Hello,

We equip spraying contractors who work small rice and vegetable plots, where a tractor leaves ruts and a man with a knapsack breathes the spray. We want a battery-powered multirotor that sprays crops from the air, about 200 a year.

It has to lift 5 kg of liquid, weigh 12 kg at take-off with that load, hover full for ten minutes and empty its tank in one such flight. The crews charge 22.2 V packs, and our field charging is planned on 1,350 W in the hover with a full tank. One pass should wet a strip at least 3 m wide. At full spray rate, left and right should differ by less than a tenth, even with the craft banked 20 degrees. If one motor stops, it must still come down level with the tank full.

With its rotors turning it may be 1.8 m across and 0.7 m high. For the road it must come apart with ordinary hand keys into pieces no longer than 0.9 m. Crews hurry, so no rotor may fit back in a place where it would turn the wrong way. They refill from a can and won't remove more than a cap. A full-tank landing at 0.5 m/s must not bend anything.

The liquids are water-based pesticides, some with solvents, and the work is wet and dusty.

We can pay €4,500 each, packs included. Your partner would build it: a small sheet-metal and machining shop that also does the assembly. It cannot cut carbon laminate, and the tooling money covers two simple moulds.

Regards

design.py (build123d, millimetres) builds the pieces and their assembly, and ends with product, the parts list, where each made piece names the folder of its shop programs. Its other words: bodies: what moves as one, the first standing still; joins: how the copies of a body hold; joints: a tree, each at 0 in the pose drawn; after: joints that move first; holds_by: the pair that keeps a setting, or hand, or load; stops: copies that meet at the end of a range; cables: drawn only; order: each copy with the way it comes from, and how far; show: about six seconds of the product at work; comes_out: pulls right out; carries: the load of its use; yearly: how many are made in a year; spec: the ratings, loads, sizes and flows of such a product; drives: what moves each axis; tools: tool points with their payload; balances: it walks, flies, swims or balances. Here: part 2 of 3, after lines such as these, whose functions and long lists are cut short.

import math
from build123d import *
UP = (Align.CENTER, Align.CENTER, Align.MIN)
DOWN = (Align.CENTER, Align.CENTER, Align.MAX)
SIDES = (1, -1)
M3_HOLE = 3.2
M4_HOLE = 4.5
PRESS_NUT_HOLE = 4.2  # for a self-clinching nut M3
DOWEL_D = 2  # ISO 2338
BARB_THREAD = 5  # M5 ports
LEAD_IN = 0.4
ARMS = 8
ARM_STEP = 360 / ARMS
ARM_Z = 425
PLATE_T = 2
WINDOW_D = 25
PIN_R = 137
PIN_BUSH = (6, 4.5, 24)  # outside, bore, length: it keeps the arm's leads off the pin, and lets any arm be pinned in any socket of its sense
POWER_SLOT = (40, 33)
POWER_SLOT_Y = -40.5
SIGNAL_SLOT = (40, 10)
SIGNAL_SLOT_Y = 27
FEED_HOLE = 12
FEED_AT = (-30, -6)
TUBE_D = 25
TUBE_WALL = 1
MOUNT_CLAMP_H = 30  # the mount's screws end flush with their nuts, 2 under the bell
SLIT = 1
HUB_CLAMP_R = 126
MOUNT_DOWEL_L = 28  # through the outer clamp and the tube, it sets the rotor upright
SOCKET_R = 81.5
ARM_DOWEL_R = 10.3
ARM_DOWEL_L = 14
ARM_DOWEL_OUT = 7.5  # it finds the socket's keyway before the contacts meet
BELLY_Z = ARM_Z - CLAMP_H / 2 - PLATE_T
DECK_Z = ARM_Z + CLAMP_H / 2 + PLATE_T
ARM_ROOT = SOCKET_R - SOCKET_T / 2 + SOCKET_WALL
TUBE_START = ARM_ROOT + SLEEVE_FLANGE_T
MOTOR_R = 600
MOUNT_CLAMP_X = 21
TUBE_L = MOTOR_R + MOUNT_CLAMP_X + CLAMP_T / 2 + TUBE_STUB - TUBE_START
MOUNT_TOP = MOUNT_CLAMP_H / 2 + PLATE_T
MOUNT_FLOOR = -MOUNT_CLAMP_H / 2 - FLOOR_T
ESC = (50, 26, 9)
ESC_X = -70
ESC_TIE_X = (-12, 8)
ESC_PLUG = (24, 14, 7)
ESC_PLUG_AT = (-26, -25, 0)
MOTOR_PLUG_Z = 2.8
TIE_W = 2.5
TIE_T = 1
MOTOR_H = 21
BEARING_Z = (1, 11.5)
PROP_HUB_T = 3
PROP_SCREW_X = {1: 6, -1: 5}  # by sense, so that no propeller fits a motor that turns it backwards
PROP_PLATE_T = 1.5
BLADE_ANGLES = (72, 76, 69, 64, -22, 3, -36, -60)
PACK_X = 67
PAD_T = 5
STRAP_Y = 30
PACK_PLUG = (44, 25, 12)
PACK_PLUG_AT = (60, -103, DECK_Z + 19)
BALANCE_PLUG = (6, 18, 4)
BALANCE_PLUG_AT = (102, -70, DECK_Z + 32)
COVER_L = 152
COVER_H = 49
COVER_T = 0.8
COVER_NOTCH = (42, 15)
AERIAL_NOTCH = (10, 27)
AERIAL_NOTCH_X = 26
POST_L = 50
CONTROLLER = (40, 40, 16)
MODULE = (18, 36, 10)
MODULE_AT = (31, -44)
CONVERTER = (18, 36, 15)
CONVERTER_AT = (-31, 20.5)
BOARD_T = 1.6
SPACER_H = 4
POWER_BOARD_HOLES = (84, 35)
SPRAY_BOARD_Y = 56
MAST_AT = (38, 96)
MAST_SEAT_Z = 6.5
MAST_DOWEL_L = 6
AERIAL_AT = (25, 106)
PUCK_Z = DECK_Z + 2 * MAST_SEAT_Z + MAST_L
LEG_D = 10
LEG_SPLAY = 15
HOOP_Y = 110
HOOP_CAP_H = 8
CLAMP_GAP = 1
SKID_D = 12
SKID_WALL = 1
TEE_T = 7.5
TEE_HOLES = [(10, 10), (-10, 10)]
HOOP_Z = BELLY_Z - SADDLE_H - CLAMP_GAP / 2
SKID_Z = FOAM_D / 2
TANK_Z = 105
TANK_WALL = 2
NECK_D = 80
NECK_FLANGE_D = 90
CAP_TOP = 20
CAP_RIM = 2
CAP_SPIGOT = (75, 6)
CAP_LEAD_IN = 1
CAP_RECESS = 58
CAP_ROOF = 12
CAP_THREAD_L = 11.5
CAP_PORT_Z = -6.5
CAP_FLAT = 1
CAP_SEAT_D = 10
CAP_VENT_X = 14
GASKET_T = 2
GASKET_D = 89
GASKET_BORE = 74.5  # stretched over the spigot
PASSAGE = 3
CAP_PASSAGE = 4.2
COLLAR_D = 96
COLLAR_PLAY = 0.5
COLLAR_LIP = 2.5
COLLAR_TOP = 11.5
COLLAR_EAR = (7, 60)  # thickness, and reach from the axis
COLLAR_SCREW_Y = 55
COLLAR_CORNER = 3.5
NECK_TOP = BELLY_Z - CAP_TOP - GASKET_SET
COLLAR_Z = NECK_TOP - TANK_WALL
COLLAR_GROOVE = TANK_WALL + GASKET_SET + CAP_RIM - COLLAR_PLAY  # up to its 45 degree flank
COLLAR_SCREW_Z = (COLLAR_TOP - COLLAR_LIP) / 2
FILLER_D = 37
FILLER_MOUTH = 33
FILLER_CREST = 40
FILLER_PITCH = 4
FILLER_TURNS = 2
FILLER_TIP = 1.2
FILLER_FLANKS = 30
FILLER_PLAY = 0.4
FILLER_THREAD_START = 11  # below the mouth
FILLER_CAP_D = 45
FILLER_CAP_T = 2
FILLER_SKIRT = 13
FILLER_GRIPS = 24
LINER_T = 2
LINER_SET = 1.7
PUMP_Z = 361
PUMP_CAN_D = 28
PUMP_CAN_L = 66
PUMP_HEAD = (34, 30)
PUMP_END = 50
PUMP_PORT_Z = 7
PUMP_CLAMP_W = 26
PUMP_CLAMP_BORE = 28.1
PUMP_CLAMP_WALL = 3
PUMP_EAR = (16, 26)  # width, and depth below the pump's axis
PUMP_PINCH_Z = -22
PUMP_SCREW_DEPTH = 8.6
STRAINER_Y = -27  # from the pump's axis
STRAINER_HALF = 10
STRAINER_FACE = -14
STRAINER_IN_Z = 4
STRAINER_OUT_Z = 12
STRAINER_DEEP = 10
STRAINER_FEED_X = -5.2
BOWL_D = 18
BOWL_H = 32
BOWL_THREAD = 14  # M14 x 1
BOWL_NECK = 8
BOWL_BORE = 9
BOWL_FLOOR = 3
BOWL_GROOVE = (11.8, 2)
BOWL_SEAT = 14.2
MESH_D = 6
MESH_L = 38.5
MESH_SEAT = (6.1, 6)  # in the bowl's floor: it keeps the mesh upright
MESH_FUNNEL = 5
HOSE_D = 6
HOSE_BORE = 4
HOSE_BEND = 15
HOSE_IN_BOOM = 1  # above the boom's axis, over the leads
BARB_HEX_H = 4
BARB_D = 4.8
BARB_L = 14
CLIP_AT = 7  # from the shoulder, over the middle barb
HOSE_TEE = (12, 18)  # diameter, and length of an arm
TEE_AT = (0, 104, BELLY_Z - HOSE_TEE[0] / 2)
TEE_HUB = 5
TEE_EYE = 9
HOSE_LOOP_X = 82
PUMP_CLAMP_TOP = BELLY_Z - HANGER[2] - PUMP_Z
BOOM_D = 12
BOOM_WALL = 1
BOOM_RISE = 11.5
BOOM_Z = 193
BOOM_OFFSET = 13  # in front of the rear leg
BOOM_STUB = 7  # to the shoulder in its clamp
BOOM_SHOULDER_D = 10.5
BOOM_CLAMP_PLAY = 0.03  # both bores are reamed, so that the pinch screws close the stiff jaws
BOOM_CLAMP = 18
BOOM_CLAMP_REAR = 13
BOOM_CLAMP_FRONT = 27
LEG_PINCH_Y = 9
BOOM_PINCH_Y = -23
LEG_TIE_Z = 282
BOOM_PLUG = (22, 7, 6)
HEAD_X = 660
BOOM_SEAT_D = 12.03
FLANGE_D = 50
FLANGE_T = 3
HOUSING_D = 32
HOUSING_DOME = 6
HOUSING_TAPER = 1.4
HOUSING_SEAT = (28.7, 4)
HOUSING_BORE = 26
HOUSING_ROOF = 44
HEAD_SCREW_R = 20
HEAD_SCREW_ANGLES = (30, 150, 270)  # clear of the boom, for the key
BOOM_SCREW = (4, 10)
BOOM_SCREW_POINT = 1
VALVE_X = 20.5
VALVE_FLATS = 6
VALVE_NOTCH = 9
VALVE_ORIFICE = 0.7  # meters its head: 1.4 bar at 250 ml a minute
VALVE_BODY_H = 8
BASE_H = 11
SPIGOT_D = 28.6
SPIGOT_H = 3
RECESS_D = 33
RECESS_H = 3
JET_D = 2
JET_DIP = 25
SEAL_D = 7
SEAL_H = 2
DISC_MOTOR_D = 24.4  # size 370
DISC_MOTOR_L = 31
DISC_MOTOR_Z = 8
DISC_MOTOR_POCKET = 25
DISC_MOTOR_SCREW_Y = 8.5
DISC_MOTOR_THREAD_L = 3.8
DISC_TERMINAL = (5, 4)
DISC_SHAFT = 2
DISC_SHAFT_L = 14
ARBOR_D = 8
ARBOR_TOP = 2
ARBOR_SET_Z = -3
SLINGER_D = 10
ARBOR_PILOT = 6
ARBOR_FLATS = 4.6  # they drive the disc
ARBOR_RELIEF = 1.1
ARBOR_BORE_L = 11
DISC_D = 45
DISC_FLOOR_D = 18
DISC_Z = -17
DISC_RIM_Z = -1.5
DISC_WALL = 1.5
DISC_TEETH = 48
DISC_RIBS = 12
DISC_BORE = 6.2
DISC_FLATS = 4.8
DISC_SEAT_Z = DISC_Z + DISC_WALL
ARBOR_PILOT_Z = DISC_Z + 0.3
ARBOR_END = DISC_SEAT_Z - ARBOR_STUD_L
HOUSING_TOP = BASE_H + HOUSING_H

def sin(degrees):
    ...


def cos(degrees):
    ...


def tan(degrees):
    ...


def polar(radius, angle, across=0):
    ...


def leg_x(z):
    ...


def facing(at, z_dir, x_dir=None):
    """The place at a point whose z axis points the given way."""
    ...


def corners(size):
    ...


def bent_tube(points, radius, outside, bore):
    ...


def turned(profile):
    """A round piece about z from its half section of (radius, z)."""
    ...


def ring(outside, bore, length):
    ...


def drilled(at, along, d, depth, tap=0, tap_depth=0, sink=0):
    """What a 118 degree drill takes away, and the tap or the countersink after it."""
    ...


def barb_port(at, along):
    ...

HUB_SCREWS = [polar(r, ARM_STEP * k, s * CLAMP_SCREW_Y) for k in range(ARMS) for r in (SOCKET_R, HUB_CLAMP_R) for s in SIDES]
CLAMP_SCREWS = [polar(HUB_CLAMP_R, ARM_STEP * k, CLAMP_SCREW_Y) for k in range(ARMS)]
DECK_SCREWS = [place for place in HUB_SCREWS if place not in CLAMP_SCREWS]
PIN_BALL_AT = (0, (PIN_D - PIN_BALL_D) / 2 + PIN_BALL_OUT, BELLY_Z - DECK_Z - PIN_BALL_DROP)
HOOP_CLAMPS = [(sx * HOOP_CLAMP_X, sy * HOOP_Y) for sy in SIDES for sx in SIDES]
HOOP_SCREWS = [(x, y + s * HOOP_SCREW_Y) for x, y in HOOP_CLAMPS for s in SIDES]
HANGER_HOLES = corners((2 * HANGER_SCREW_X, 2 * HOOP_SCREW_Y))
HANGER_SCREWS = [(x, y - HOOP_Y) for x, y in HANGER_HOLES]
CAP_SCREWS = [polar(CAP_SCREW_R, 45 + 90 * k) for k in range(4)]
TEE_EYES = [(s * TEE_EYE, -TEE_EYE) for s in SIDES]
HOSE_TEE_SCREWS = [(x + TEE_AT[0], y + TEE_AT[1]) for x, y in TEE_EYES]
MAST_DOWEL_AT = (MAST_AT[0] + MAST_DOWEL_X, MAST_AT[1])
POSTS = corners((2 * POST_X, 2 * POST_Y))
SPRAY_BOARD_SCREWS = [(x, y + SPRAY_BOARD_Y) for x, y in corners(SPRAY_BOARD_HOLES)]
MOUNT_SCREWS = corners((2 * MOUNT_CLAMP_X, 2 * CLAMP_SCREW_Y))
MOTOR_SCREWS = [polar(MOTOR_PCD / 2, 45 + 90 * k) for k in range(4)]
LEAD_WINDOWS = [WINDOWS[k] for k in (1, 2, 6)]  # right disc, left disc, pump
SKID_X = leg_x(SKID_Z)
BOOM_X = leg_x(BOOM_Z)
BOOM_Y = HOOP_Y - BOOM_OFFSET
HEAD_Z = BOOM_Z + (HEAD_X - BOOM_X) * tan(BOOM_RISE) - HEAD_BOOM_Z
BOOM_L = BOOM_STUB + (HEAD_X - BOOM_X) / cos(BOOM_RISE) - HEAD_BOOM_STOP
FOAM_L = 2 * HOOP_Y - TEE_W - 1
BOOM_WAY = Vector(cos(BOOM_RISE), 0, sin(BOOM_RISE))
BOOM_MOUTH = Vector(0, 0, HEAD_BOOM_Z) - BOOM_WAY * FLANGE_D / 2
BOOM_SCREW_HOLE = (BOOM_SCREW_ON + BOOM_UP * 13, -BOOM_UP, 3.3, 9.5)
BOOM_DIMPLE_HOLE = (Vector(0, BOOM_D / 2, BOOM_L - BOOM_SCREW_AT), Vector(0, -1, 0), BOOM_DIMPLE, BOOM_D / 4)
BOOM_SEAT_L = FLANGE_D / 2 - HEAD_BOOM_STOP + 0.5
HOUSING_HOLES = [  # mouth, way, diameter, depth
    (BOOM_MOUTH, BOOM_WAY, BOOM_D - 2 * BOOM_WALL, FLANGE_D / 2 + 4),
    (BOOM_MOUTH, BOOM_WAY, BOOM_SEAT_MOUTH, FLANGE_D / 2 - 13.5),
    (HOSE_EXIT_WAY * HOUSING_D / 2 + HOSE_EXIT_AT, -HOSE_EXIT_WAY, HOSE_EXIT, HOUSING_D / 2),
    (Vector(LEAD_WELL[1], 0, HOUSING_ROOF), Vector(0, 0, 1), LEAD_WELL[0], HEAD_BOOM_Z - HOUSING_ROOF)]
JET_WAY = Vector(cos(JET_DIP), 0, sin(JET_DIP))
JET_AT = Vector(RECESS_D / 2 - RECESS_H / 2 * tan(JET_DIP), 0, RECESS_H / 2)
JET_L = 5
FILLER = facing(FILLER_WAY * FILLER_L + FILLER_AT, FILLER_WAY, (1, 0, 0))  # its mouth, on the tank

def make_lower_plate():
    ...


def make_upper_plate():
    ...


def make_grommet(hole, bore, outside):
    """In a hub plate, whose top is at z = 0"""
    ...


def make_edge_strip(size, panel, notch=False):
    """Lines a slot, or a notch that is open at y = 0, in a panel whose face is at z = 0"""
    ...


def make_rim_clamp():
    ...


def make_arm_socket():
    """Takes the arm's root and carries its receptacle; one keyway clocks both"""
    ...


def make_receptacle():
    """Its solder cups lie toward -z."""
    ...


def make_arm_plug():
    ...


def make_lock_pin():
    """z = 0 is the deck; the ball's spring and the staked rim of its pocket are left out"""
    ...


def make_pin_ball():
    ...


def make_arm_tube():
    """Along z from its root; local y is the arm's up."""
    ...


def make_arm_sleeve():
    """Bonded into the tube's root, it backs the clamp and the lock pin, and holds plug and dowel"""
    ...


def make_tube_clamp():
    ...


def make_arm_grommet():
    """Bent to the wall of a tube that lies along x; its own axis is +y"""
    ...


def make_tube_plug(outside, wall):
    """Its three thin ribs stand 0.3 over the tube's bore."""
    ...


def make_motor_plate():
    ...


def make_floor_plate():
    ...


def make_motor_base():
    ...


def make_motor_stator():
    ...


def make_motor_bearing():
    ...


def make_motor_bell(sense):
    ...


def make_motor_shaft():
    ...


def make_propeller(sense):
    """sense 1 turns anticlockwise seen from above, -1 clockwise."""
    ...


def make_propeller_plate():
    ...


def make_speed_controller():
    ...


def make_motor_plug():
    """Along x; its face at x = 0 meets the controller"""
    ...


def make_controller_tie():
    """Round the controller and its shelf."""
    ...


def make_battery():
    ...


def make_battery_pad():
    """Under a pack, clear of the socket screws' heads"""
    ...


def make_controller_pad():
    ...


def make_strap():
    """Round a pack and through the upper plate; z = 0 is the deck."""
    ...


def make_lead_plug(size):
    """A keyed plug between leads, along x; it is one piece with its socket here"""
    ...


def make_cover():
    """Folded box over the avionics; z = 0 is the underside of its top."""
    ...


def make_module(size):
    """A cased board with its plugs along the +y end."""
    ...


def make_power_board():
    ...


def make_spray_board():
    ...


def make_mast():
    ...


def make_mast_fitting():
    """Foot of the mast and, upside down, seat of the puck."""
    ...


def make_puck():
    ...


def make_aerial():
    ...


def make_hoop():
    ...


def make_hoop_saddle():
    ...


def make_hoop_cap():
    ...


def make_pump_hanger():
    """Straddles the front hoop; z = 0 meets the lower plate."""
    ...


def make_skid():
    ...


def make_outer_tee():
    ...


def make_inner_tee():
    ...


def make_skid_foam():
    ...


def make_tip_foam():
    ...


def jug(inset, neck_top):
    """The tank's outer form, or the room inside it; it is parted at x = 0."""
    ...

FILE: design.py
def thread_turn(crest, tip):
    """One right-handed turn of the filler's thread, from z = 0 on +x."""
    r, root = crest / 2, FILLER_D / 2 - 0.3
    foot = tip / 2 + (r - root) * tan(FILLER_FLANKS / 2)
    with BuildPart() as turn:
        with BuildLine() as helix:
            Helix(FILLER_PITCH, FILLER_PITCH, root)
        with BuildSketch(Plane.XZ):
            Polygon((root, -foot), (r, -tip / 2), (r, tip / 2), (root, foot), align=None)
        sweep(path=helix.wire(), is_frenet=True)
    return turn.part


def tank_form(neck_top):
    """The outside with the neck's flange and the filler's thread, solid."""
    flange, turn = COLLAR_Z - TANK_Z, thread_turn(FILLER_CREST, FILLER_TIP)
    with BuildPart() as form:
        add(jug(0, flange))
        with Locations((0, 0, flange)):
            Cylinder(NECK_FLANGE_D / 2, neck_top - flange, align=UP)
        for k in range(FILLER_TURNS):
            with Locations(FILLER * Pos(0, 0, k * FILLER_PITCH - FILLER_THREAD_START)):
                add(turn)
    return form.part


def make_tank():
    top = NECK_TOP - TANK_Z
    with BuildPart() as tank:
        add(tank_form(top))
        add(jug(TANK_WALL, top + 1), mode=Mode.SUBTRACT)
        fillet(tank.faces().sort_by(Axis.Z)[-1].inner_wires()[0].edges(), TANK_WALL - 0.2)
        with Locations(FILLER):
            Hole(FILLER_MOUTH / 2, 2 * TANK_WALL)
    return tank.part


def make_filler_cap():
    """z = 0 is the filler's mouth; a groove keeps the liner in"""
    r, bore, liner, top = FILLER_CAP_D / 2, FILLER_D / 2 + FILLER_PLAY, FILLER_CREST / 2, LINER_SET + FILLER_CAP_T
    groove = thread_turn(FILLER_CREST + 2 * FILLER_PLAY, FILLER_TIP + FILLER_PLAY)
    with BuildPart() as cap:
        add(turned([(0, top), (r - 1.5, top), (r, top - 1.5), (r, -FILLER_SKIRT), (bore + 1, -FILLER_SKIRT), (bore, 1 - FILLER_SKIRT), (bore, LINER_SET - LINER_T), (liner, LINER_SET - LINER_T),
                    (liner, LINER_SET), (0, LINER_SET)]))
        for k in range(-1, FILLER_TURNS):
            with Locations((0, 0, k * FILLER_PITCH - FILLER_THREAD_START + 0.26)):  # the liner presses it onto the lower flank
                add(groove, mode=Mode.SUBTRACT)
        with PolarLocations(r + 0.7, FILLER_GRIPS):
            Cylinder(1.2, 2 * FILLER_SKIRT - 4, mode=Mode.SUBTRACT)
    return cap.part


def make_liner():
    with BuildPart() as liner:
        Cylinder(FILLER_CREST / 2, LINER_T, align=DOWN)
    return liner.part


def cap_outside():
    """Half section of the tank cap, from its top to its spigot's end."""
    r, flange, spigot, rim, end = NECK_D / 2, NECK_FLANGE_D / 2, CAP_SPIGOT[0] / 2, CAP_RIM - CAP_TOP, -CAP_TOP - CAP_SPIGOT[1]
    return [(r - 0.5, 0), (r, -0.5), (r, rim + flange - r), (flange, rim), (flange, -CAP_TOP), (spigot, -CAP_TOP), (spigot, end + CAP_LEAD_IN), (spigot - CAP_LEAD_IN, end)]


def make_tank_cap():
    """Screwed under the hub, it carries the jug, its suction port (-x) and its vent (+x); z = 0 is its top"""
    r = NECK_D / 2
    with BuildPart() as cap:
        add(turned([(0, 0), *cap_outside(), (CAP_RECESS / 2, -CAP_TOP - CAP_SPIGOT[1]), (CAP_RECESS / 2, -CAP_ROOF), (0, -CAP_ROOF)]))
        for x, y in CAP_SCREWS:
            add(drilled((x, y, 0), (0, 0, -1), 3.3, CAP_THREAD_L + 2, 4, CAP_THREAD_L), mode=Mode.SUBTRACT)
        for side, reach in ((-1, r - CAP_FLAT), (1, r - CAP_FLAT - CAP_VENT_X)):
            port, way = (side * (r - CAP_FLAT), 0, CAP_PORT_Z), (-side, 0, 0)
            with Locations(facing(port, (side, 0, 0))):
                Cylinder(CAP_SEAT_D / 2, 2, align=UP, mode=Mode.SUBTRACT)
            add(barb_port(port, way), mode=Mode.SUBTRACT)
            add(drilled(port, way, CAP_PASSAGE, reach), mode=Mode.SUBTRACT)
        add(barb_port((0, 0, -CAP_ROOF), (0, 0, 1)), mode=Mode.SUBTRACT)
        add(drilled((CAP_VENT_X, 0, -CAP_ROOF), (0, 0, 1), PASSAGE, CAP_ROOF + CAP_PORT_Z), mode=Mode.SUBTRACT)
    return cap.part


def collar_outline():
    with BuildSketch() as outline:
        Circle(COLLAR_D / 2)
        Rectangle(2 * COLLAR_EAR[0] + CLAMP_GAP, 2 * COLLAR_EAR[1])
        fillet(outline.vertices().filter_by(lambda v: abs(v.Y) < COLLAR_D / 2), COLLAR_CORNER)
        Circle(NECK_D / 2 + COLLAR_PLAY, mode=Mode.SUBTRACT)
        Rectangle(CLAMP_GAP, 3 * COLLAR_D, mode=Mode.SUBTRACT)
        Rectangle(COLLAR_D, 3 * COLLAR_D, align=(Align.MIN, Align.CENTER), mode=Mode.INTERSECT)
    return outline.sketch


def make_collar_half():
    """Its lip, at z = 0, carries the jug's flange; its flank rides up the cap's cone and squeezes the gasket"""
    groove, deep = NECK_FLANGE_D / 2 + COLLAR_PLAY, (NECK_FLANGE_D - NECK_D) / 2 + 1
    with BuildPart() as half:
        extrude(collar_outline(), COLLAR_TOP)
        extrude(collar_outline(), -COLLAR_LIP)
        add(turned([(0, 0), (groove, 0), (groove, COLLAR_GROOVE), (groove - deep, COLLAR_GROOVE + deep), (0, COLLAR_GROOVE + deep)]), mode=Mode.SUBTRACT)
        for side, d in zip(SIDES, (M4_HOLE, 4)):
            with Locations(facing((0, side * COLLAR_SCREW_Y, COLLAR_SCREW_Z), (1, 0, 0))):
                Hole(d / 2, 2 * COLLAR_EAR[0])
    return half.part


def make_gasket():
    return ring(GASKET_D, GASKET_BORE, GASKET_T)


def barb_tail(start):
    """Half section of a tail for a 4 mm hose, from its shoulder at z = start."""
    r, neck = HOSE_BORE / 2, 0.2 * BARB_L
    pitch = (BARB_L - neck) / 3
    barbs = [point for k in range(3) for point in ((BARB_D / 2, start + neck + k * pitch), (r - 0.1, start + neck + (k + 1) * pitch))]
    return [(r, start), (r, start + neck), *barbs]


def make_barb(flats=8, hexagon=BARB_HEX_H, throat=2.5):
    with BuildPart() as barb:
        add(turned([(throat / 2, -4.5), (2, -4.5), (BARB_THREAD / 2, -4), (BARB_THREAD / 2, 0), *barb_tail(hexagon), (1.25, hexagon + BARB_L), (1.25, -3.5), (throat / 2, -4)]))
        with BuildSketch():
            RegularPolygon(flats / 2, 6, major_radius=False, rotation=30)
            Circle(1.25, mode=Mode.SUBTRACT)
        extrude(amount=hexagon)
    return barb.part


def make_breather():
    with BuildPart() as vent:
        add(turned([(0, -4.5), (2, -4.5), (BARB_THREAD / 2, -4), (BARB_THREAD / 2, 0), (3.5, 0), (3.5, 5), (2, 7), (0, 7)]))
        with BuildSketch():
            RegularPolygon(4, 6, major_radius=False)
        extrude(amount=3)
        Hole(0.75)
    return vent.part


def make_sinker():
    return turned([(1.25, -12), (5, -12), (6, -11), (6, -1), (5, 0), *barb_tail(0), (1.25, BARB_L)])


def make_hose_tee():
    """Push-in fitting with a release ring on each arm and two eyes for screws"""
    (thick, arm), web = HOSE_TEE, TEE_EYE + 3.5
    r, ways = thick / 2 - 0.25, [facing((0, 0, 0), way) for way in ((1, 0, 0), (-1, 0, 0), (0, -1, 0))]
    with BuildPart() as tee:
        with BuildSketch():
            with Locations((0, 3 - (web + 3) / 2)):
                RectangleRounded(2 * web, web + 3, 3)
            with Locations(*TEE_EYES):
                Circle(M3_HOLE / 2, mode=Mode.SUBTRACT)
        extrude(amount=thick / 2, both=True)
        with Locations(*ways):
            add(turned([(0, 0), (r, 0), (r, arm - 2.5), (4, arm - 2.5), (4, arm - 1), (r - 0.5, arm - 1), (r - 0.5, arm), (0, arm)]))
        with Locations(*ways):
            add(turned([(0, 0), (HOSE_BORE / 2 - 0.1, 0), (HOSE_BORE / 2, TEE_HUB), (HOSE_D / 2, TEE_HUB), (HOSE_D / 2, arm), (0, arm)]), mode=Mode.SUBTRACT)
    return tee.part


def make_hose(points):
    """It isn't drawn stretched over its barbs"""
    return bent_tube(points, HOSE_BEND, HOSE_D, HOSE_BORE)


def pump_clamp_outline():
    wall, front, (ear, depth) = PUMP_CLAMP_BORE / 2 + PUMP_CLAMP_WALL, STRAINER_Y - STRAINER_HALF, PUMP_EAR
    with BuildSketch(Plane.YZ) as outline:
        Polygon((wall - 3, PUMP_CLAMP_TOP), (front + 4, PUMP_CLAMP_TOP), (front, PUMP_CLAMP_TOP - 4), (front, STRAINER_FACE), (-14, STRAINER_FACE), (-ear / 2, -17.5),
                (-ear / 2, -depth), (ear / 2, -depth), (ear / 2, -wall), (wall, -7), (wall, 9), align=None)
        fillet(outline.vertices().filter_by(lambda v: abs(abs(v.X) - ear / 2) < 0.01 and v.Y > 1 - depth), 3.5)
    return outline.sketch


def make_pump_clamp():
    """Slit ring round the pump's motor, along x, with the strainer's head in front."""
    half = PUMP_CLAMP_W / 2
    with BuildPart() as clamp:
        extrude(pump_clamp_outline(), half, both=True)
        Cylinder(PUMP_CLAMP_BORE / 2, PUMP_CLAMP_W, rotation=(0, 90, 0), mode=Mode.SUBTRACT)
        chamfer(clamp.edges().filter_by(GeomType.CIRCLE).group_by(SortBy.RADIUS)[-1].sort_by(Axis.X)[-1], LEAD_IN)
        Box(PUMP_CLAMP_W, SLIT, PUMP_EAR[1], align=DOWN, mode=Mode.SUBTRACT)
        for x, y in HANGER_HOLES:
            add(drilled((x, y, PUMP_CLAMP_TOP), (0, 0, -1), 2.5, PUMP_SCREW_DEPTH, 3, PUMP_SCREW_DEPTH - 0.8), mode=Mode.SUBTRACT)
        with Locations(facing((0, 0, PUMP_PINCH_Z), (0, 1, 0))):
            Cylinder(M3_HOLE / 2, PUMP_EAR[0] / 2 + 2, align=UP, mode=Mode.SUBTRACT)
            Cylinder(1.5, PUMP_EAR[0] / 2 + 2, align=DOWN, mode=Mode.SUBTRACT)
        with Locations((0, STRAINER_Y, STRAINER_FACE)):  # the bowl's seat and the passages
            Cylinder(BOWL_SEAT / 2, BOWL_GROOVE[1], align=UP, mode=Mode.SUBTRACT)
            Cone(BOWL_SEAT / 2 + LEAD_IN, BOWL_SEAT / 2, LEAD_IN, align=UP, mode=Mode.SUBTRACT)
            Cylinder(BOWL_THREAD / 2, BOWL_NECK + 0.5, align=UP, mode=Mode.SUBTRACT)
            Cylinder(BOWL_THREAD / 2 - 0.5, STRAINER_DEEP, align=UP, mode=Mode.SUBTRACT)
        add(drilled((0, STRAINER_Y, STRAINER_FACE + STRAINER_DEEP), (0, 0, 1), PASSAGE, STRAINER_OUT_Z - STRAINER_FACE - STRAINER_DEEP, sink=MESH_FUNNEL), mode=Mode.SUBTRACT)
        add(drilled((STRAINER_FEED_X, STRAINER_Y, STRAINER_FACE), (0, 0, 1), 2.5, STRAINER_IN_Z - STRAINER_FACE), mode=Mode.SUBTRACT)
        add(barb_port((-half, STRAINER_Y, STRAINER_IN_Z), (1, 0, 0)), mode=Mode.SUBTRACT)
        add(barb_port((half, STRAINER_Y, STRAINER_OUT_Z), (-1, 0, 0)), mode=Mode.SUBTRACT)
        add(drilled((half, STRAINER_Y, STRAINER_OUT_Z), (-1, 0, 0), 2.5, half), mode=Mode.SUBTRACT)
    return clamp.part


def make_strainer_bowl():
    """z = 0 is the shoulder that meets the strainer's head."""
    r, thread, groove, seat, floor = BOWL_D / 2, BOWL_THREAD / 2, BOWL_GROOVE[0] / 2, MESH_SEAT[0] / 2, BOWL_FLOOR - BOWL_H
    funnel = (BOWL_BORE / 2 - seat) / tan(59)
    return turned([(0, -BOWL_H), (r - 2, -BOWL_H), (r, 2 - BOWL_H), (r, 0), (groove, 0), (groove, BOWL_GROOVE[1]), (thread, BOWL_GROOVE[1]), (thread, BOWL_NECK - 1.7), (thread - 0.7, BOWL_NECK - 1),
                   (BOWL_BORE / 2, BOWL_NECK - 1), (BOWL_BORE / 2, floor + MESH_SEAT[1] + funnel), (seat, floor + MESH_SEAT[1]), (seat, floor), (0, floor)])


def make_mesh():
    """Thimble of wire mesh, its spigot at z = 0; it stands in the bowl's floor and comes out with the bowl."""
    r, spigot = MESH_D / 2, PASSAGE / 2 - 0.03
    with BuildPart() as mesh:
        add(turned([(0, -MESH_L), (r - 0.5, -MESH_L), (r, 0.5 - MESH_L), (r, 0), (spigot, 0), (spigot, 3), (spigot - 0.3, 4), (1, 4), (1, -1), (r - 0.5, -1), (r - 0.5, 1 - MESH_L), (0, 1 - MESH_L)]))
        with Locations((0, 0, -3)):
            with PolarLocations(0, 2, angular_range=180):
                Box(MESH_D + 1, 2.5, MESH_L - MESH_SEAT[1] - 4, align=DOWN, mode=Mode.SUBTRACT)  # the mesh itself is left out
    return mesh.part


def make_o_ring(bore, cord):
    with BuildPart() as seal:
        Torus((bore + cord) / 2, cord / 2)
    return seal.part


def make_pump():
    """Along z, the head's end face at z = 0; local y is up."""
    head_l, head_w = PUMP_HEAD
    with BuildPart() as pump:
        with BuildSketch():
            RectangleRounded(head_w, head_w, 4)
        extrude(amount=-head_l)
        with Locations((0, 0, -head_l)):
            Cylinder(PUMP_CAN_D / 2, PUMP_CAN_L, align=DOWN)
        chamfer(pump.edges().group_by(Axis.Z)[0], 1)
        with BuildSketch(*[Plane.XY.offset(z) for z in (-6, -13)]):  # seams of valve plate and diaphragm
            Rectangle(head_w + 1, head_w + 1)
            RectangleRounded(head_w - 1, head_w - 1, 3.5, mode=Mode.SUBTRACT)
        extrude(amount=0.6, mode=Mode.SUBTRACT)
        with Locations(*corners((head_w - 8, head_w - 8))):
            Cylinder(2.2, 1.5, align=UP)  # screw heads
        with Locations(*[(0, s * PUMP_PORT_Z) for s in SIDES]):
            add(turned([(0, 0), (3.5, 0), (3.5, 2), *barb_tail(2), (0, 2 + BARB_L)]))
        add(turned([(0, -16), (11, -16), (11, -30), (1.2, -30), (1.2, -42), (10.5, -42), (10.5, -86), (1.2, -86), (1.2, -96), (0, -96)]), mode=Mode.SUBTRACT)  # crank case and armature room
        with Locations((0, 0, -7)):
            Cylinder(10, 4, align=DOWN, mode=Mode.SUBTRACT)  # the diaphragm's chamber
        with Locations(*[(0, s * PUMP_PORT_Z, -8) for s in SIDES]):
            Cylinder(1.25, 30, align=UP, mode=Mode.SUBTRACT)
        with Locations((0, -head_w / 2, -23)):
            Box(2, 10, 2, mode=Mode.SUBTRACT)  # the crank case drains here
    return pump.part


def make_pump_rotor():
    with BuildPart() as rotor:
        add(turned([(0, -18), (1.15, -18), (1.15, -42.1), (3, -42.1), (3, -46), (10, -46), (10, -76), (3.5, -76), (3.5, -85.9), (1.15, -85.9), (1.15, -95), (0, -95)]))
        with Locations((1.5, 0, -20)):
            Cylinder(6, 6, align=DOWN)  # eccentric
    return rotor.part


# ---------------------------------------------------------------- booms and atomizers

def make_boom():
    """Along z from its root; local y is up."""
    with BuildPart() as boom:
        add(ring(BOOM_D, BOOM_D - 2 * BOOM_WALL, BOOM_L))
        add(drilled(*BOOM_DIMPLE_HOLE), mode=Mode.SUBTRACT)
    return boom.part


def boom_clamp_bores(side):
    """Mouth, way, diameter, depth and countersink of the leg's bore along z, the hose's way and the boom's seat."""
    skew, half, leg, boom = LEG_SPLAY - BOOM_RISE, BOOM_CLAMP / 2, LEG_D + BOOM_CLAMP_PLAY, BOOM_D + BOOM_CLAMP_PLAY
    out = Vector(side * cos(skew), 0, -sin(skew))
    mouth = out * (half + 0.5) + (0, -BOOM_OFFSET, 0)
    return [(Vector(0, 0, half), Vector(0, 0, -1), leg, BOOM_CLAMP + 2, leg + 1), (mouth, -out, BOOM_SHOULDER_D, BOOM_CLAMP + 3, 0), (mouth, -out, boom, half + 0.5 + BOOM_STUB, boom + 2.4)]


def make_boom_clamp(side):
    """Cross clamp of leg and boom; side 1 is the right one."""
    with BuildPart() as clamp:
        with Locations((0, (BOOM_CLAMP_REAR - BOOM_CLAMP_FRONT) / 2)):
            Box(BOOM_CLAMP, BOOM_CLAMP_REAR + BOOM_CLAMP_FRONT, BOOM_CLAMP)
        for *bore, sink in boom_clamp_bores(side):
            add(drilled(*bore, sink=sink), mode=Mode.SUBTRACT)
        with Locations((0, BOOM_CLAMP_REAR)):
            Box(SLIT, 2 * BOOM_CLAMP_REAR, BOOM_CLAMP, mode=Mode.SUBTRACT)
        with Locations((0, -BOOM_CLAMP_FRONT)):
            Box(BOOM_CLAMP, 2 * (BOOM_CLAMP_FRONT - BOOM_OFFSET), SLIT, mode=Mode.SUBTRACT)
        with Locations(facing((0, LEG_PINCH_Y, 0), (1, 0, 0)), (0, BOOM_PINCH_Y, 0)):
            Cylinder(M3_HOLE / 2, BOOM_CLAMP / 2, align=UP, mode=Mode.SUBTRACT)
            Cylinder(1.5, BOOM_CLAMP / 2, align=DOWN, mode=Mode.SUBTRACT)
    return clamp.part


def make_leg_tie():
    """Round the leg (at the origin), its hose and its lead."""
    with BuildPart() as tie:
        with BuildSketch():
            for grow, mode in ((TIE_T, Mode.ADD), (0, Mode.SUBTRACT)):
                with Locations((0, -HOSE_D / 2)):
                    SlotOverall(LEG_D + HOSE_D + 2 * grow, LEG_D + 2 * grow, rotation=90, mode=mode)
        extrude(amount=TIE_W / 2, both=True)
        with Locations((0, LEG_D / 2 + 2.3)):
            Box(5, 3.6, 4.7)
    return tie.part


def make_head_housing():
    """z = 0 is the underside of the head's base; the boom comes from -x, the hose leaves toward +x."""
    r, flange, top = HOUSING_D / 2, FLANGE_D / 2, HOUSING_TOP
    with BuildPart() as housing:
        with BuildSketch(Plane.XZ) as section:
            Polygon((HOUSING_SEAT[0] / 2, BASE_H), (flange, BASE_H), (flange, BASE_H + FLANGE_T), (r, BASE_H + FLANGE_T), (r - HOUSING_TAPER, top), (0, top), (0, HOUSING_ROOF), (HOUSING_BORE / 2, HOUSING_ROOF),
                    (HOUSING_BORE / 2, BASE_H + HOUSING_SEAT[1]), (HOUSING_SEAT[0] / 2, BASE_H + HOUSING_SEAT[1]), align=None)
            fillet(section.vertices().group_by(Axis.Y)[-1].sort_by(Axis.X)[-1], HOUSING_DOME)
        revolve(axis=Axis.Z)
        extrude(valve_notch(), FLANGE_T, mode=Mode.SUBTRACT)
        with Locations(*[polar(HEAD_SCREW_R, a) for a in HEAD_SCREW_ANGLES]):
            Hole(M3_HOLE / 2)
        for mouth, way, d, depth in HOUSING_HOLES:
            add(drilled(mouth, way, d, depth), mode=Mode.SUBTRACT)
        add(drilled(BOOM_MOUTH, BOOM_WAY, BOOM_SEAT_D, BOOM_SEAT_L), mode=Mode.SUBTRACT)
        add(drilled(*BOOM_SCREW_HOLE, BOOM_SCREW[0], BOOM_SCREW_HOLE[3] - 1), mode=Mode.SUBTRACT)
    return housing.part


def valve_notch():
    with BuildSketch(Plane.XY.offset(BASE_H)) as notch:
        with Locations((HOUSING_D / 2 + 0.3, 0)):  # the valve's hexagon turns in it
            RectangleRounded(12, VALVE_NOTCH, 1.6, align=(Align.MIN, Align.CENTER))
    return notch.sketch


def make_head_base():
    r, spigot, top = FLANGE_D / 2, SPIGOT_D / 2, BASE_H + SPIGOT_H
    with BuildPart() as base:
        add(turned([(RECESS_D / 2, 0), (r - 1, 0), (r, 1), (r, BASE_H), (spigot, BASE_H), (spigot, top - 0.5), (spigot - 0.5, top), (DISC_MOTOR_POCKET / 2, top), (DISC_MOTOR_POCKET / 2, DISC_MOTOR_Z),
                    (SEAL_D / 2, DISC_MOTOR_Z), (SEAL_D / 2, RECESS_H), (RECESS_D / 2 - RECESS_H * tan(JET_DIP), RECESS_H)]))
        with Locations(*[(0, s * DISC_MOTOR_SCREW_Y) for s in SIDES]):
            Hole(M3_HOLE / 2)
        with Locations(*[polar(HEAD_SCREW_R, a) for a in HEAD_SCREW_ANGLES]):
            Hole(1.5)
        add(barb_port((VALVE_X, 0, BASE_H), (0, 0, -1)), mode=Mode.SUBTRACT)
        add(drilled(JET_AT - JET_WAY, JET_WAY, JET_D, JET_L + 1), mode=Mode.SUBTRACT)  # the jet
    return base.part


def make_disc_motor():
    """Its face at z = 0, the shaft toward -z."""
    r, journal = DISC_MOTOR_D / 2, DISC_SHAFT / 2 + 0.02
    with BuildPart() as motor:
        add(turned([(journal, -1.8), (SEAL_D / 2 - 0.05, -1.8), (SEAL_D / 2 - 0.05, 0), (r - 0.6, 0), (r, 0.6), (r, DISC_MOTOR_L), (3.5, DISC_MOTOR_L), (3.5, DISC_MOTOR_L + 1.5), (0, DISC_MOTOR_L + 1.5),
                    (0, DISC_MOTOR_L), (journal, DISC_MOTOR_L), (journal, DISC_MOTOR_L - 3), (8.3, DISC_MOTOR_L - 3), (8.3, 4), (journal, 4)]))
        with Locations(*[(0, s * DISC_MOTOR_SCREW_Y) for s in SIDES]):
            Cylinder(1.5, DISC_MOTOR_THREAD_L, align=UP, mode=Mode.SUBTRACT)
        with Locations(*[(DISC_TERMINAL[0], s * DISC_TERMINAL[1], DISC_MOTOR_L) for s in SIDES]):
            Box(2.4, 0.5, 3, align=UP)  # terminals
    return motor.part


def make_disc_armature():
    r = DISC_SHAFT / 2
    with BuildPart() as armature:
        add(turned([(0, -DISC_SHAFT_L), (r - 0.2, -DISC_SHAFT_L), (r, 0.2 - DISC_SHAFT_L), (r, 4.1), (2.5, 4.1), (2.5, 6), (8, 6), (8, 21), (2.5, 21), (2.5, DISC_MOTOR_L - 3.1), (r, DISC_MOTOR_L - 3.1),
                    (r, DISC_MOTOR_L - 0.5), (0, DISC_MOTOR_L - 0.5)]))
        with Locations((r, 0, ARBOR_SET_Z - DISC_MOTOR_Z)):
            Box(0.4, DISC_SHAFT, 4, mode=Mode.SUBTRACT)  # flat for the set screw
    return armature.part


def make_lip_seal():
    """Drawn free: 0.15 over its seat and 0.2 under the shaft"""
    r, lip = (SEAL_D + 0.15) / 2, (DISC_SHAFT - 0.2) / 2
    return turned([(lip, 0.2), (lip + 0.8, 1.2), (r - 0.9, 1.2), (r - 0.9, 0), (r, 0), (r, SEAL_H), (lip + 0.6, SEAL_H), (lip, 0.8)])


def make_arbor():
    """Joins motor and disc; its rim slings liquid away from the seal"""
    r, seat, pilot, end = ARBOR_D / 2, DISC_SEAT_Z, ARBOR_PILOT_Z, ARBOR_END
    with BuildPart() as arbor:
        add(turned([(0, ARBOR_TOP), (SLINGER_D / 2, ARBOR_TOP), (SLINGER_D / 2, ARBOR_TOP - 1), (r, ARBOR_TOP - 2), (r, seat), (ARBOR_PILOT / 2, seat), (ARBOR_PILOT / 2, pilot), (1.5, pilot), (1.5, pilot - ARBOR_RELIEF),
                    (2, pilot - ARBOR_RELIEF), (2, end + 0.5), (1.5, end), (0, end)]))
        with Locations(*[(0, s * (ARBOR_FLATS / 2 + 1), seat) for s in SIDES]):
            Box(ARBOR_D, 2, DISC_WALL, align=DOWN, mode=Mode.SUBTRACT)
        add(drilled((0, 0, ARBOR_TOP), (0, 0, -1), DISC_SHAFT, ARBOR_BORE_L), mode=Mode.SUBTRACT)
        with Locations(facing((0, 0, ARBOR_SET_Z), (1, 0, 0))):
            Cylinder(1.5, r, align=UP, mode=Mode.SUBTRACT)
    return arbor.part


def disc_cone(lift):
    """The disc's outer cone, or, lifted by its wall, the hollow in it."""
    floor, rim = DISC_FLOOR_D / 2 - 0.4 * lift, DISC_D / 2 - 1.5 - 0.1 * lift
    with BuildPart() as cone:
        add(turned([(0, DISC_Z + lift), (floor, DISC_Z + lift), (rim - 0.9 * lift, DISC_RIM_Z - DISC_WALL + lift / 3), (rim - 0.95 * lift, DISC_RIM_Z), (0, DISC_RIM_Z)]))
        fillet(cone.edges().filter_by(GeomType.CIRCLE).sort_by(Axis.Z)[0], 2.5 - lift)
    return cone.part


def disc_hollow():
    floor = DISC_SEAT_Z
    with BuildPart() as hollow:
        add(disc_cone(DISC_WALL))
        with BuildSketch(Plane.XZ):
            Polygon((6.5, floor), (9, floor), (18.5, DISC_RIM_Z - 3), (17.2, DISC_RIM_Z - 3), align=None)
        rib = extrude(amount=0.5, both=True, mode=Mode.PRIVATE)
        with PolarLocations(0, DISC_RIBS):
            add(rib, mode=Mode.SUBTRACT)
    return hollow.part


def disc_form():
    """The disc's outside, solid."""
    pitch = 360 / DISC_TEETH
    with BuildPart() as form:
        add(disc_cone(0))
        with BuildSketch(Plane.XY.offset(DISC_RIM_Z)):
            Polygon(*[polar(r, pitch * (k + share)) for k in range(DISC_TEETH) for r, share in ((DISC_D / 2, -0.15), (DISC_D / 2, 0.15), (DISC_D / 2 - 1.2, 0.5))], align=None)
        extrude(amount=-DISC_WALL)
    return form.part


def disc_bore():
    with BuildPart() as bore:
        with BuildSketch(Plane.XY.offset(DISC_Z)):
            Circle(DISC_BORE / 2)
            Rectangle(DISC_BORE + 1, DISC_FLATS, mode=Mode.INTERSECT)
        extrude(amount=DISC_WALL + 1)
    return bore.part


def make_disc():
    with BuildPart() as disc:
        add(disc_form())
        add(disc_hollow(), mode=Mode.SUBTRACT)
        add(disc_bore(), mode=Mode.SUBTRACT)
    return disc.part


# ---------------------------------------------------------------- fasteners

def make_screw(d, length, button=False):
    """ISO 4762, or ISO 7380 with a button head."""
    shank = [(0, -length), (0.38 * d, -length), (d / 2, 0.12 * d - length), (d / 2, 0)]
    if button:
        high, key = 0.55 * d, {3: 2, 4: 2.5}[d]
        head = [(0.95 * d, 0), (0.95 * d, 0.15 * high), (0.86 * d, 0.4 * high), (0.66 * d, 0.76 * high), (0.4 * d, high)]
    else:
        high, key, r = d, {3: 2.5, 4: 3}[d], {3: 2.75, 4: 3.5}[d]
        head = [(r, 0), (r, 0.9 * high), (0.9 * r, high)]
    with BuildPart() as screw:
        add(turned([*shank, *head, (0, high)]))
        with BuildSketch(Plane.XY.offset(high)):
            RegularPolygon(key / 2, 6, major_radius=False)
        extrude(amount=-0.55 * high, mode=Mode.SUBTRACT)
    return screw.part


def make_set_screw(d, length, point):
    """With a flat point, ISO 4026, or a cone, ISO 4027."""
    with BuildPart() as screw:
        add(turned([(0, -length), (point / 2, -length), (d / 2, (d - point) / 2 - length), (d / 2, 0), (0, 0)]))
        with BuildSketch():
            RegularPolygon(d / 4, 6, major_radius=False)
        extrude(amount=-0.4 * d, mode=Mode.SUBTRACT)
    return screw.part


def make_dowel(length):
    r = DOWEL_D / 2
    return turned([(0, 0), (r - 0.2, 0), (r, 0.2), (r, length - 0.2), (r - 0.2, length), (0, length)])


def make_press_nut():
    shank = PRESS_NUT_HOLE / 2
    return turned([(1.5, -0.9), (shank, -0.9), (shank, 0), (3.15, 0), (3.15, 1.5), (1.5, 1.5)])


def make_cap_nut():
    with BuildPart() as nut:
        with BuildSketch():
            RegularPolygon(3.5, 6, major_radius=False)
        extrude(amount=3.2)
        Cylinder(3.3, 8, align=UP)
        fillet(nut.edges().sort_by(Axis.Z)[-1], 3.1)
        Cylinder(2, 5.3, align=UP, mode=Mode.SUBTRACT)
    return nut.part


# ---------------------------------------------------------------- places

ALONG_X = facing((0, 0, 0), (1, 0, 0), (0, 1, 0))  # z along the arm, y up
FLIP = Rot(180, 0, 0)
ARM = [Pos(0, 0, ARM_Z) * Rot(0, 0, ARM_STEP * k) for k in range(ARMS)]
ROOT = [arm * Rot(180 * (k % 2), 0, 0) for k, arm in enumerate(ARM)]  # a clockwise arm's dowel and socket lie the other way up, so that it fits no anticlockwise place
LOCK = [arm * Pos(PIN_R, 0, DECK_Z - ARM_Z) for arm in ARM]
MOUNT = [arm * Pos(MOTOR_R, 0, 0) for arm in ARM]
MOTOR = [mount * Pos(0, 0, MOUNT_TOP) for mount in MOUNT]
ROTOR = [motor * Rot(0, 0, BLADE_ANGLES[k] - ARM_STEP * k) for k, motor in enumerate(MOTOR)]
HAND = [Rot(0, 0, 0), Rot(0, 0, 180)]  # right, left
HEAD = [Pos(0, BOOM_Y, 0) * hand * Pos(HEAD_X, 0, HEAD_Z) for hand in HAND]
BOOM = [Pos(0, BOOM_Y, 0) * hand * facing(Vector(BOOM_X, 0, BOOM_Z) - BOOM_WAY * BOOM_STUB, BOOM_WAY, (0, 1, 0)) for hand in HAND]
BOOM_CLAMPS = [Pos(s * BOOM_X, HOOP_Y, BOOM_Z) * Rot(0, -s * LEG_SPLAY, 0) for s in SIDES]
SKID_TEES = [facing((sx * SKID_X, sy * HOOP_Y, SKID_Z), (-sx * cos(LEG_SPLAY), 0, -sin(LEG_SPLAY)), (0, -sx, 0)) for sx in SIDES for sy in SIDES]
SKID = [Pos(s * SKID_X, 0, SKID_Z) for s in SIDES]
PUMP_CLAMP = Pos(0, -HOOP_Y, PUMP_Z)
PUMP = PUMP_CLAMP * Pos(PUMP_END, 0, 0) * ALONG_X
STRAINER = PUMP_CLAMP * Pos(0, STRAINER_Y, STRAINER_FACE)
POWER_BOARD_Z = BELLY_Z + PLATE_T + SPACER_H
SPRAY_BOARD_Z = DECK_Z + SPACER_H
FILLER_CAP = Pos(0, 0, TANK_Z) * FILLER

BARBS = [facing((0, 0, BELLY_Z - CAP_ROOF), (0, 0, -1)), facing((CAP_FLAT - NECK_D / 2, 0, BELLY_Z + CAP_PORT_Z), (-1, 0, 0)),
         PUMP_CLAMP * facing((-PUMP_CLAMP_W / 2, STRAINER_Y, STRAINER_IN_Z), (-1, 0, 0)), PUMP_CLAMP * facing((PUMP_CLAMP_W / 2, STRAINER_Y, STRAINER_OUT_Z), (1, 0, 0))]
SINKER_Z = TANK_Z + 17
COVER_WALLS = [facing((x, s * COVER_L / 2, DECK_Z + POST_L + COVER_T - COVER_H), (0, s, 0), (-s, 0, 0)) for x, s in ((0, -1), (AERIAL_NOTCH_X, 1))]  # front, rear


def spot(place, *point):
    return (place * Pos(*point)).position


def on_leg(side, z, inward=0, forward=0):
    """A point beside the rear leg."""
    return Vector(side * (leg_x(z) - inward * cos(LEG_SPLAY)), HOOP_Y - forward, z - inward * sin(LEG_SPLAY))


def in_boom(side, along, above=0):
    """A point in a boom, measured from its clamp."""
    return Vector(side * (BOOM_X + along * cos(BOOM_RISE) - above * sin(BOOM_RISE)), BOOM_Y, BOOM_Z + along * sin(BOOM_RISE) + above * cos(BOOM_RISE))


def boom_hose(side):
    head, beside = HEAD[side < 0], (LEG_D + HOSE_D) / 2
    x, y, z = TEE_AT
    return [(side * TEE_HUB, y, z), (side * 36, y, z), (side * 66, 96, 381), (side * 100, 96, 372), on_leg(side, 371, 0, 14), on_leg(side, 330, 0, beside), on_leg(side, LEG_TIE_Z - 10, 0, beside),
            (side * 142, BOOM_Y, 232), in_boom(side, -50, HOSE_IN_BOOM), in_boom(side, BOOM_L - BOOM_STUB + 8, HOSE_IN_BOOM), spot(head, VALVE_X + 4.5, 0, 52.5), spot(head, VALVE_X, 0, 35.5), spot(head, VALVE_X, 0, BASE_H + VALVE_BODY_H)]


def barb_shoulder(k):
    return spot(BARBS[k], 0, 0, BARB_HEX_H)


HOSE_RUNS = {
    "Dip hose": [barb_shoulder(0), (0, 0, SINKER_Z)],
    "Suction hose": [barb_shoulder(1), (-74, 0, barb_shoulder(1).Z), (-74, -50, barb_shoulder(1).Z), (-62, -100, barb_shoulder(2).Z), (-62, -HOOP_Y + STRAINER_Y, barb_shoulder(2).Z), barb_shoulder(2)],
    "Strainer hose": [barb_shoulder(3), (HOSE_LOOP_X, -HOOP_Y + STRAINER_Y, barb_shoulder(3).Z), (HOSE_LOOP_X, -HOOP_Y, PUMP_Z - PUMP_PORT_Z), spot(PUMP, 0, -PUMP_PORT_Z, 2)],
    "Pressure hose": [spot(PUMP, 0, PUMP_PORT_Z, 2), (HOSE_LOOP_X, -HOOP_Y, PUMP_Z + PUMP_PORT_Z), (HOSE_LOOP_X, -70, PUMP_Z + PUMP_PORT_Z), (HOSE_LOOP_X, -20, TEE_AT[2]), (HOSE_LOOP_X, 66, TEE_AT[2]),
                      (0, 66, TEE_AT[2]), (0, TEE_AT[1] - TEE_HUB, TEE_AT[2])],
    "Right hose": boom_hose(1),
    "Left hose": boom_hose(-1),
}
HOSE_ENDS = [(name, facing(Vector(a) + (Vector(b) - Vector(a)).normalized() * CLIP_AT, Vector(b) - Vector(a))) for name, run in HOSE_RUNS.items() for a, b in (run[:2], run[:-3:-1])]
CLIPPED = [(name, place) for name, place in HOSE_ENDS if (place.position - TEE_AT).length > HOSE_TEE[1]]  # the tee grips its hoses by itself

if __name__ == "__main__":
    tube_clamp, press_nut, spacer = make_tube_clamp(), make_press_nut(), ring(6, M3_HOLE, SPACER_H)
    rim_clamp, clamp_screw, pin_bush, arm_dowel, mount_dowel = make_rim_clamp(), make_screw(3, 20, button=True), ring(*PIN_BUSH), make_dowel(ARM_DOWEL_L), make_dowel(MOUNT_DOWEL_L)
    motor_plug, esc_plug, balance_plug, boom_plug = make_motor_plug(), make_lead_plug(ESC_PLUG), make_lead_plug(BALANCE_PLUG), make_lead_plug(BOOM_PLUG)
    pin_ball, collar_half, collar_screw, boom_screw = make_pin_ball(), make_collar_half(), make_screw(4, 16), make_set_screw(*BOOM_SCREW, BOOM_SCREW_POINT)
    long_screw, short_screw, board_screw = make_screw(3, 35, button=True), make_screw(3, 6, button=True), make_screw(3, 10, button=True)
    mount_screw, prop_screw, tee_screw, pinch_screw = make_screw(3, 35), make_screw(3, 8, button=True), make_screw(3, 16, button=True), make_screw(3, 16)
    socket, receptacle, lock_pin, arm_tube, sleeve, arm_plug = make_arm_socket(), make_receptacle(), make_lock_pin(), make_arm_tube(), make_arm_sleeve(), make_arm_plug()
    end_plug, motor_plate, floor_plate, esc, esc_tie = make_tube_plug(TUBE_D, TUBE_WALL), make_motor_plate(), make_floor_plate(), make_speed_controller(), make_controller_tie()
    motor_base, stator, bearing, shaft = make_motor_base(), make_motor_stator(), make_motor_bearing(), make_motor_shaft()
    left_bell, right_bell = make_motor_bell(1), make_motor_bell(-1)
    left_prop, right_prop, prop_plate = make_propeller(1), make_propeller(-1), make_propeller_plate()
    battery, battery_pad, strap, battery_plug, post, mast_fitting = make_battery(), make_battery_pad(), make_strap(), make_lead_plug(PACK_PLUG), ring(6, 3, POST_L), make_mast_fitting()
    hoop, saddle, hoop_cap, outer_tee, inner_tee = make_hoop(), make_hoop_saddle(), make_hoop_cap(), make_outer_tee(), make_inner_tee()
    skid, skid_foam, tip_foam, skid_plug = make_skid(), make_skid_foam(), make_tip_foam(), make_tube_plug(SKID_D, SKID_WALL)
    cap_screw, barb, hose_clip, boom, leg_tie = make_screw(4, 12, button=True), make_barb(), ring(HOSE_D + 0.8, HOSE_D, 3), make_boom(), make_leg_tie()
    housing, head_base, disc_motor, armature, lip_seal, arbor, disc = make_head_housing(), make_head_base(), make_disc_motor(), make_disc_armature(), make_lip_seal(), make_arbor(), make_disc()
    valve, cap_nut, arbor_screw = make_barb(VALVE_FLATS, VALVE_BODY_H, VALVE_ORIFICE), make_cap_nut(), make_set_screw(3, 3, 1.4)
    window_grommet, arm_grommet = make_grommet(WINDOW_D, 19, 31), make_arm_grommet()
    assembly = Compound(children=[
        Pos(0, 0, BELLY_Z) * make_lower_plate(),  # Lower plate-1
        Pos(0, 0, DECK_Z - PLATE_T) * make_upper_plate(),  # Upper plate-1
        *[Pos(x, y, BELLY_Z + PLATE_T) * window_grommet for x, y in LEAD_WINDOWS],  # Window grommet
        Pos(*FEED_AT, DECK_Z) * make_grommet(FEED_HOLE, 8, 16),  # Feed grommet-1
        Pos(0, POWER_SLOT_Y, DECK_Z) * make_edge_strip(POWER_SLOT, PLATE_T),  # Power slot strip-1
        Pos(0, SIGNAL_SLOT_Y, DECK_Z) * make_edge_strip(SIGNAL_SLOT, PLATE_T),  # Signal slot strip-1
        *[root * Pos(SOCKET_R, 0, 0) * socket for root in ROOT],  # Arm socket
        *[root * Pos(ARM_ROOT, 0, 0) * ALONG_X * receptacle for root in ROOT],  # Receptacle
        *[arm * Pos(HUB_CLAMP_R, 0, 0) * rim_clamp for arm in ARM],  # Rim clamp
        *[Pos(x, y, BELLY_Z) * FLIP * prop_screw for x, y in HUB_SCREWS],  # Block screw
        *[Pos(x, y, DECK_Z) * prop_screw for x, y in DECK_SCREWS],  # Hub screw
        *[Pos(x, y, DECK_Z) * clamp_screw for x, y in CLAMP_SCREWS],  # Clamp screw
        *[Pos(x, y, BELLY_Z) * FLIP * press_nut for x, y in corners(POWER_BOARD_HOLES)],  # Hub nut
        *[Pos(x, y, BELLY_Z + PLATE_T) * press_nut for x, y in HOSE_TEE_SCREWS],  # Hub nut
        *[lock * lock_pin for lock in LOCK],  # Lock pin
        *[lock * Pos(*PIN_BALL_AT) * pin_ball for lock in LOCK],  # Pin ball
        *[arm * Pos(TUBE_START, 0, 0) * ALONG_X * arm_tube for arm in ARM],  # Arm tube
        *[root * Pos(ARM_ROOT, 0, 0) * ALONG_X * sleeve for root in ROOT],  # Arm sleeve
        *[root * Pos(ARM_ROOT, 0, 0) * ALONG_X * arm_plug for root in ROOT],  # Arm plug
        *[root * Pos(ARM_ROOT - ARM_DOWEL_OUT, ARM_DOWEL_R, 0) * ALONG_X * arm_dowel for root in ROOT],  # Arm dowel
        *[arm * Pos(PIN_R, 0, -PIN_BUSH[2] / 2) * pin_bush for arm in ARM],  # Pin bush
        *[arm * Pos(TUBE_START + TUBE_L, 0, 0) * ALONG_X * end_plug for arm in ARM],  # Arm end plug
        *[mount * HAND[1] * arm_grommet for mount in MOUNT],  # Arm grommet
        *[mount * Pos(s * MOUNT_CLAMP_X, 0, 0) * tube_clamp for mount in MOUNT for s in SIDES],  # Tube clamp
        *[mount * Pos(MOUNT_CLAMP_X, 0, -MOUNT_DOWEL_L / 2) * mount_dowel for mount in MOUNT],  # Mount dowel
        *[mount * Pos(0, 0, MOUNT_CLAMP_H / 2) * motor_plate for mount in MOUNT],  # Motor plate
        *[mount * Pos(0, 0, MOUNT_FLOOR) * floor_plate for mount in MOUNT],  # Floor plate
        *[mount * Pos(x, y, MOUNT_FLOOR) * FLIP * mount_screw for mount in MOUNT for x, y in MOUNT_SCREWS],  # Mount screw
        *[motor * Pos(x, y, 0) * press_nut for motor in MOTOR for x, y in MOUNT_SCREWS],  # Mount nut
        *[motor * Pos(x, y, -PLATE_T) * FLIP * short_screw for motor in MOTOR for x, y in MOTOR_SCREWS],  # Motor screw
        *[motor * motor_base for motor in MOTOR],  # Motor base
        *[motor * stator for motor in MOTOR],  # Motor stator
        *[motor * Pos(0, 0, z) * bearing for motor in MOTOR for z in BEARING_Z],  # Motor bearing
        *[rotor * left_bell for rotor in ROTOR[0::2]],  # Motor bell CCW
        *[rotor * right_bell for rotor in ROTOR[1::2]],  # Motor bell CW
        *[rotor * shaft for rotor in ROTOR],  # Motor shaft
        *[rotor * Pos(0, 0, MOTOR_H) * left_prop for rotor in ROTOR[0::2]],  # Propeller CCW
        *[rotor * Pos(0, 0, MOTOR_H) * right_prop for rotor in ROTOR[1::2]],  # Propeller CW
        *[rotor * Pos(0, 0, MOTOR_H + PROP_HUB_T) * prop_plate for rotor in ROTOR],  # Propeller plate
        *[rotor * Pos(s * PROP_SCREW_X[(-1) ** k], 0, MOTOR_H + PROP_HUB_T + PROP_PLATE_T) * prop_screw for k, rotor in enumerate(ROTOR) for s in SIDES],  # Propeller screw
        *[motor * Pos(ESC_X, 0, 0) * esc for motor in MOTOR],  # Speed controller
        *[motor * Pos(ESC_X + x, 0, (ESC[2] - PLATE_T) / 2) * esc_tie for motor in MOTOR for x in ESC_TIE_X],  # Controller tie
        *[motor * Pos(ESC_X + ESC[0] / 2, 0, MOTOR_PLUG_Z) * motor_plug for motor in MOTOR],  # Motor plug
        *[mount * Pos(*ESC_PLUG_AT) * Rot(90, 0, 0) * esc_plug for mount in MOUNT],  # Controller plug
        Pos(0, 0, POWER_BOARD_Z) * make_power_board(),  # Power board-1
        Pos(0, SPRAY_BOARD_Y, SPRAY_BOARD_Z) * make_spray_board(),  # Spray board-1
        *[Pos(x, y, POWER_BOARD_Z - SPACER_H) * spacer for x, y in corners(POWER_BOARD_HOLES)],  # Board spacer
        *[Pos(x, y, DECK_Z) * spacer for x, y in SPRAY_BOARD_SCREWS],  # Board spacer
        *[Pos(x, y, POWER_BOARD_Z + BOARD_T) * board_screw for x, y in corners(POWER_BOARD_HOLES)],  # Board screw
        *[Pos(x, y, SPRAY_BOARD_Z + BOARD_T) * board_screw for x, y in SPRAY_BOARD_SCREWS],  # Board screw
        *[Pos(x, y, DECK_Z - PLATE_T) * FLIP * press_nut for x, y in SPRAY_BOARD_SCREWS],  # Deck nut
        Pos(0, 0, DECK_Z) * make_controller_pad(),  # Controller pad-1
        Pos(0, 0, DECK_Z + PAD_T) * make_module(CONTROLLER),  # Flight controller-1
        Pos(-MODULE_AT[0], MODULE_AT[1], DECK_Z) * make_module(MODULE),  # Power module-1
        Pos(*MODULE_AT, DECK_Z) * make_module(MODULE),  # Receiver-1
        Pos(*CONVERTER_AT, DECK_Z) * make_module(CONVERTER),  # Spray converter-1
        *[Pos(x, y, DECK_Z) * post for x, y in POSTS],  # Cover post
        *[Pos(x, y, DECK_Z - PLATE_T) * FLIP * short_screw for x, y in POSTS + [MAST_AT, AERIAL_AT]],  # Post screw
        Pos(0, 0, DECK_Z + POST_L) * make_cover(),  # Cover-1
        COVER_WALLS[0] * make_edge_strip(COVER_NOTCH, COVER_T, notch=True),  # Front notch strip-1
        COVER_WALLS[1] * make_edge_strip(AERIAL_NOTCH, COVER_T, notch=True),  # Rear notch strip-1
        *[Pos(x, y, DECK_Z + POST_L + COVER_T) * short_screw for x, y in POSTS],  # Cover screw
        Pos(*MAST_AT, DECK_Z) * mast_fitting,  # Mast fitting-1
        Pos(*MAST_AT, PUCK_Z) * FLIP * mast_fitting,  # Mast fitting-2
        Pos(*MAST_DOWEL_AT, DECK_Z - MAST_DOWEL_L / 2) * make_dowel(MAST_DOWEL_L),  # Mast dowel-1
        Pos(*MAST_AT, DECK_Z + MAST_SEAT_Z) * make_mast(),  # Mast-1
        Pos(*MAST_AT, PUCK_Z) * make_puck(),  # GPS puck-1
        Pos(*AERIAL_AT, DECK_Z) * make_aerial(),  # Aerial-1
        *[hand * Pos(PACK_X, 0, DECK_Z) * battery_pad for hand in HAND],  # Battery pad
        *[hand * Pos(PACK_X, 0, DECK_Z + PAD_T) * battery for hand in HAND],  # Battery
        *[hand * Pos(PACK_X, s * STRAP_Y, DECK_Z) * strap for hand in HAND for s in SIDES],  # Battery strap
        *[Pos(s * PACK_PLUG_AT[0], *PACK_PLUG_AT[1:]) * battery_plug for s in SIDES],  # Battery plug
        *[Pos(s * BALANCE_PLUG_AT[0], *BALANCE_PLUG_AT[1:]) * Rot(0, 90, 0) * balance_plug for s in SIDES],  # Balance plug
        *[Pos(0, s * HOOP_Y, HOOP_Z) * hoop for s in SIDES],  # Hoop
        *[Pos(x, y, HOOP_Z) * FLIP * saddle for x, y in HOOP_CLAMPS],  # Hoop saddle
        *[Pos(x, y, HOOP_Z) * hoop_cap for x, y in HOOP_CLAMPS],  # Hoop cap
        *[Pos(x, y, BELLY_Z + PLATE_T) * prop_screw for x, y in HOOP_SCREWS],  # Saddle screw
        *[Pos(x, y, HOOP_Z - CLAMP_GAP / 2 - HOOP_CAP_H) * FLIP * pinch_screw for x, y in HOOP_SCREWS],  # Hoop screw
        Pos(0, -HOOP_Y, BELLY_Z) * make_pump_hanger(),  # Pump hanger-1
        *[Pos(x, y, BELLY_Z + PLATE_T) * long_screw for x, y in HANGER_SCREWS],  # Hanger screw
        *[place * skid for place in SKID],  # Skid
        *[tee * outer_tee for tee in SKID_TEES],  # Outer tee
        *[tee * Rot(0, 180, 0) * inner_tee for tee in SKID_TEES],  # Inner tee
        *[tee * Pos(x, y, -TEE_T - CLAMP_GAP / 2) * FLIP * tee_screw for tee in SKID_TEES for x, y in TEE_HOLES],  # Tee screw
        *[place * facing((0, -FOAM_L / 2, 0), (0, 1, 0)) * skid_foam for place in SKID],  # Skid foam
        *[place * hand * tip_foam for place in SKID for hand in HAND],  # Tip foam
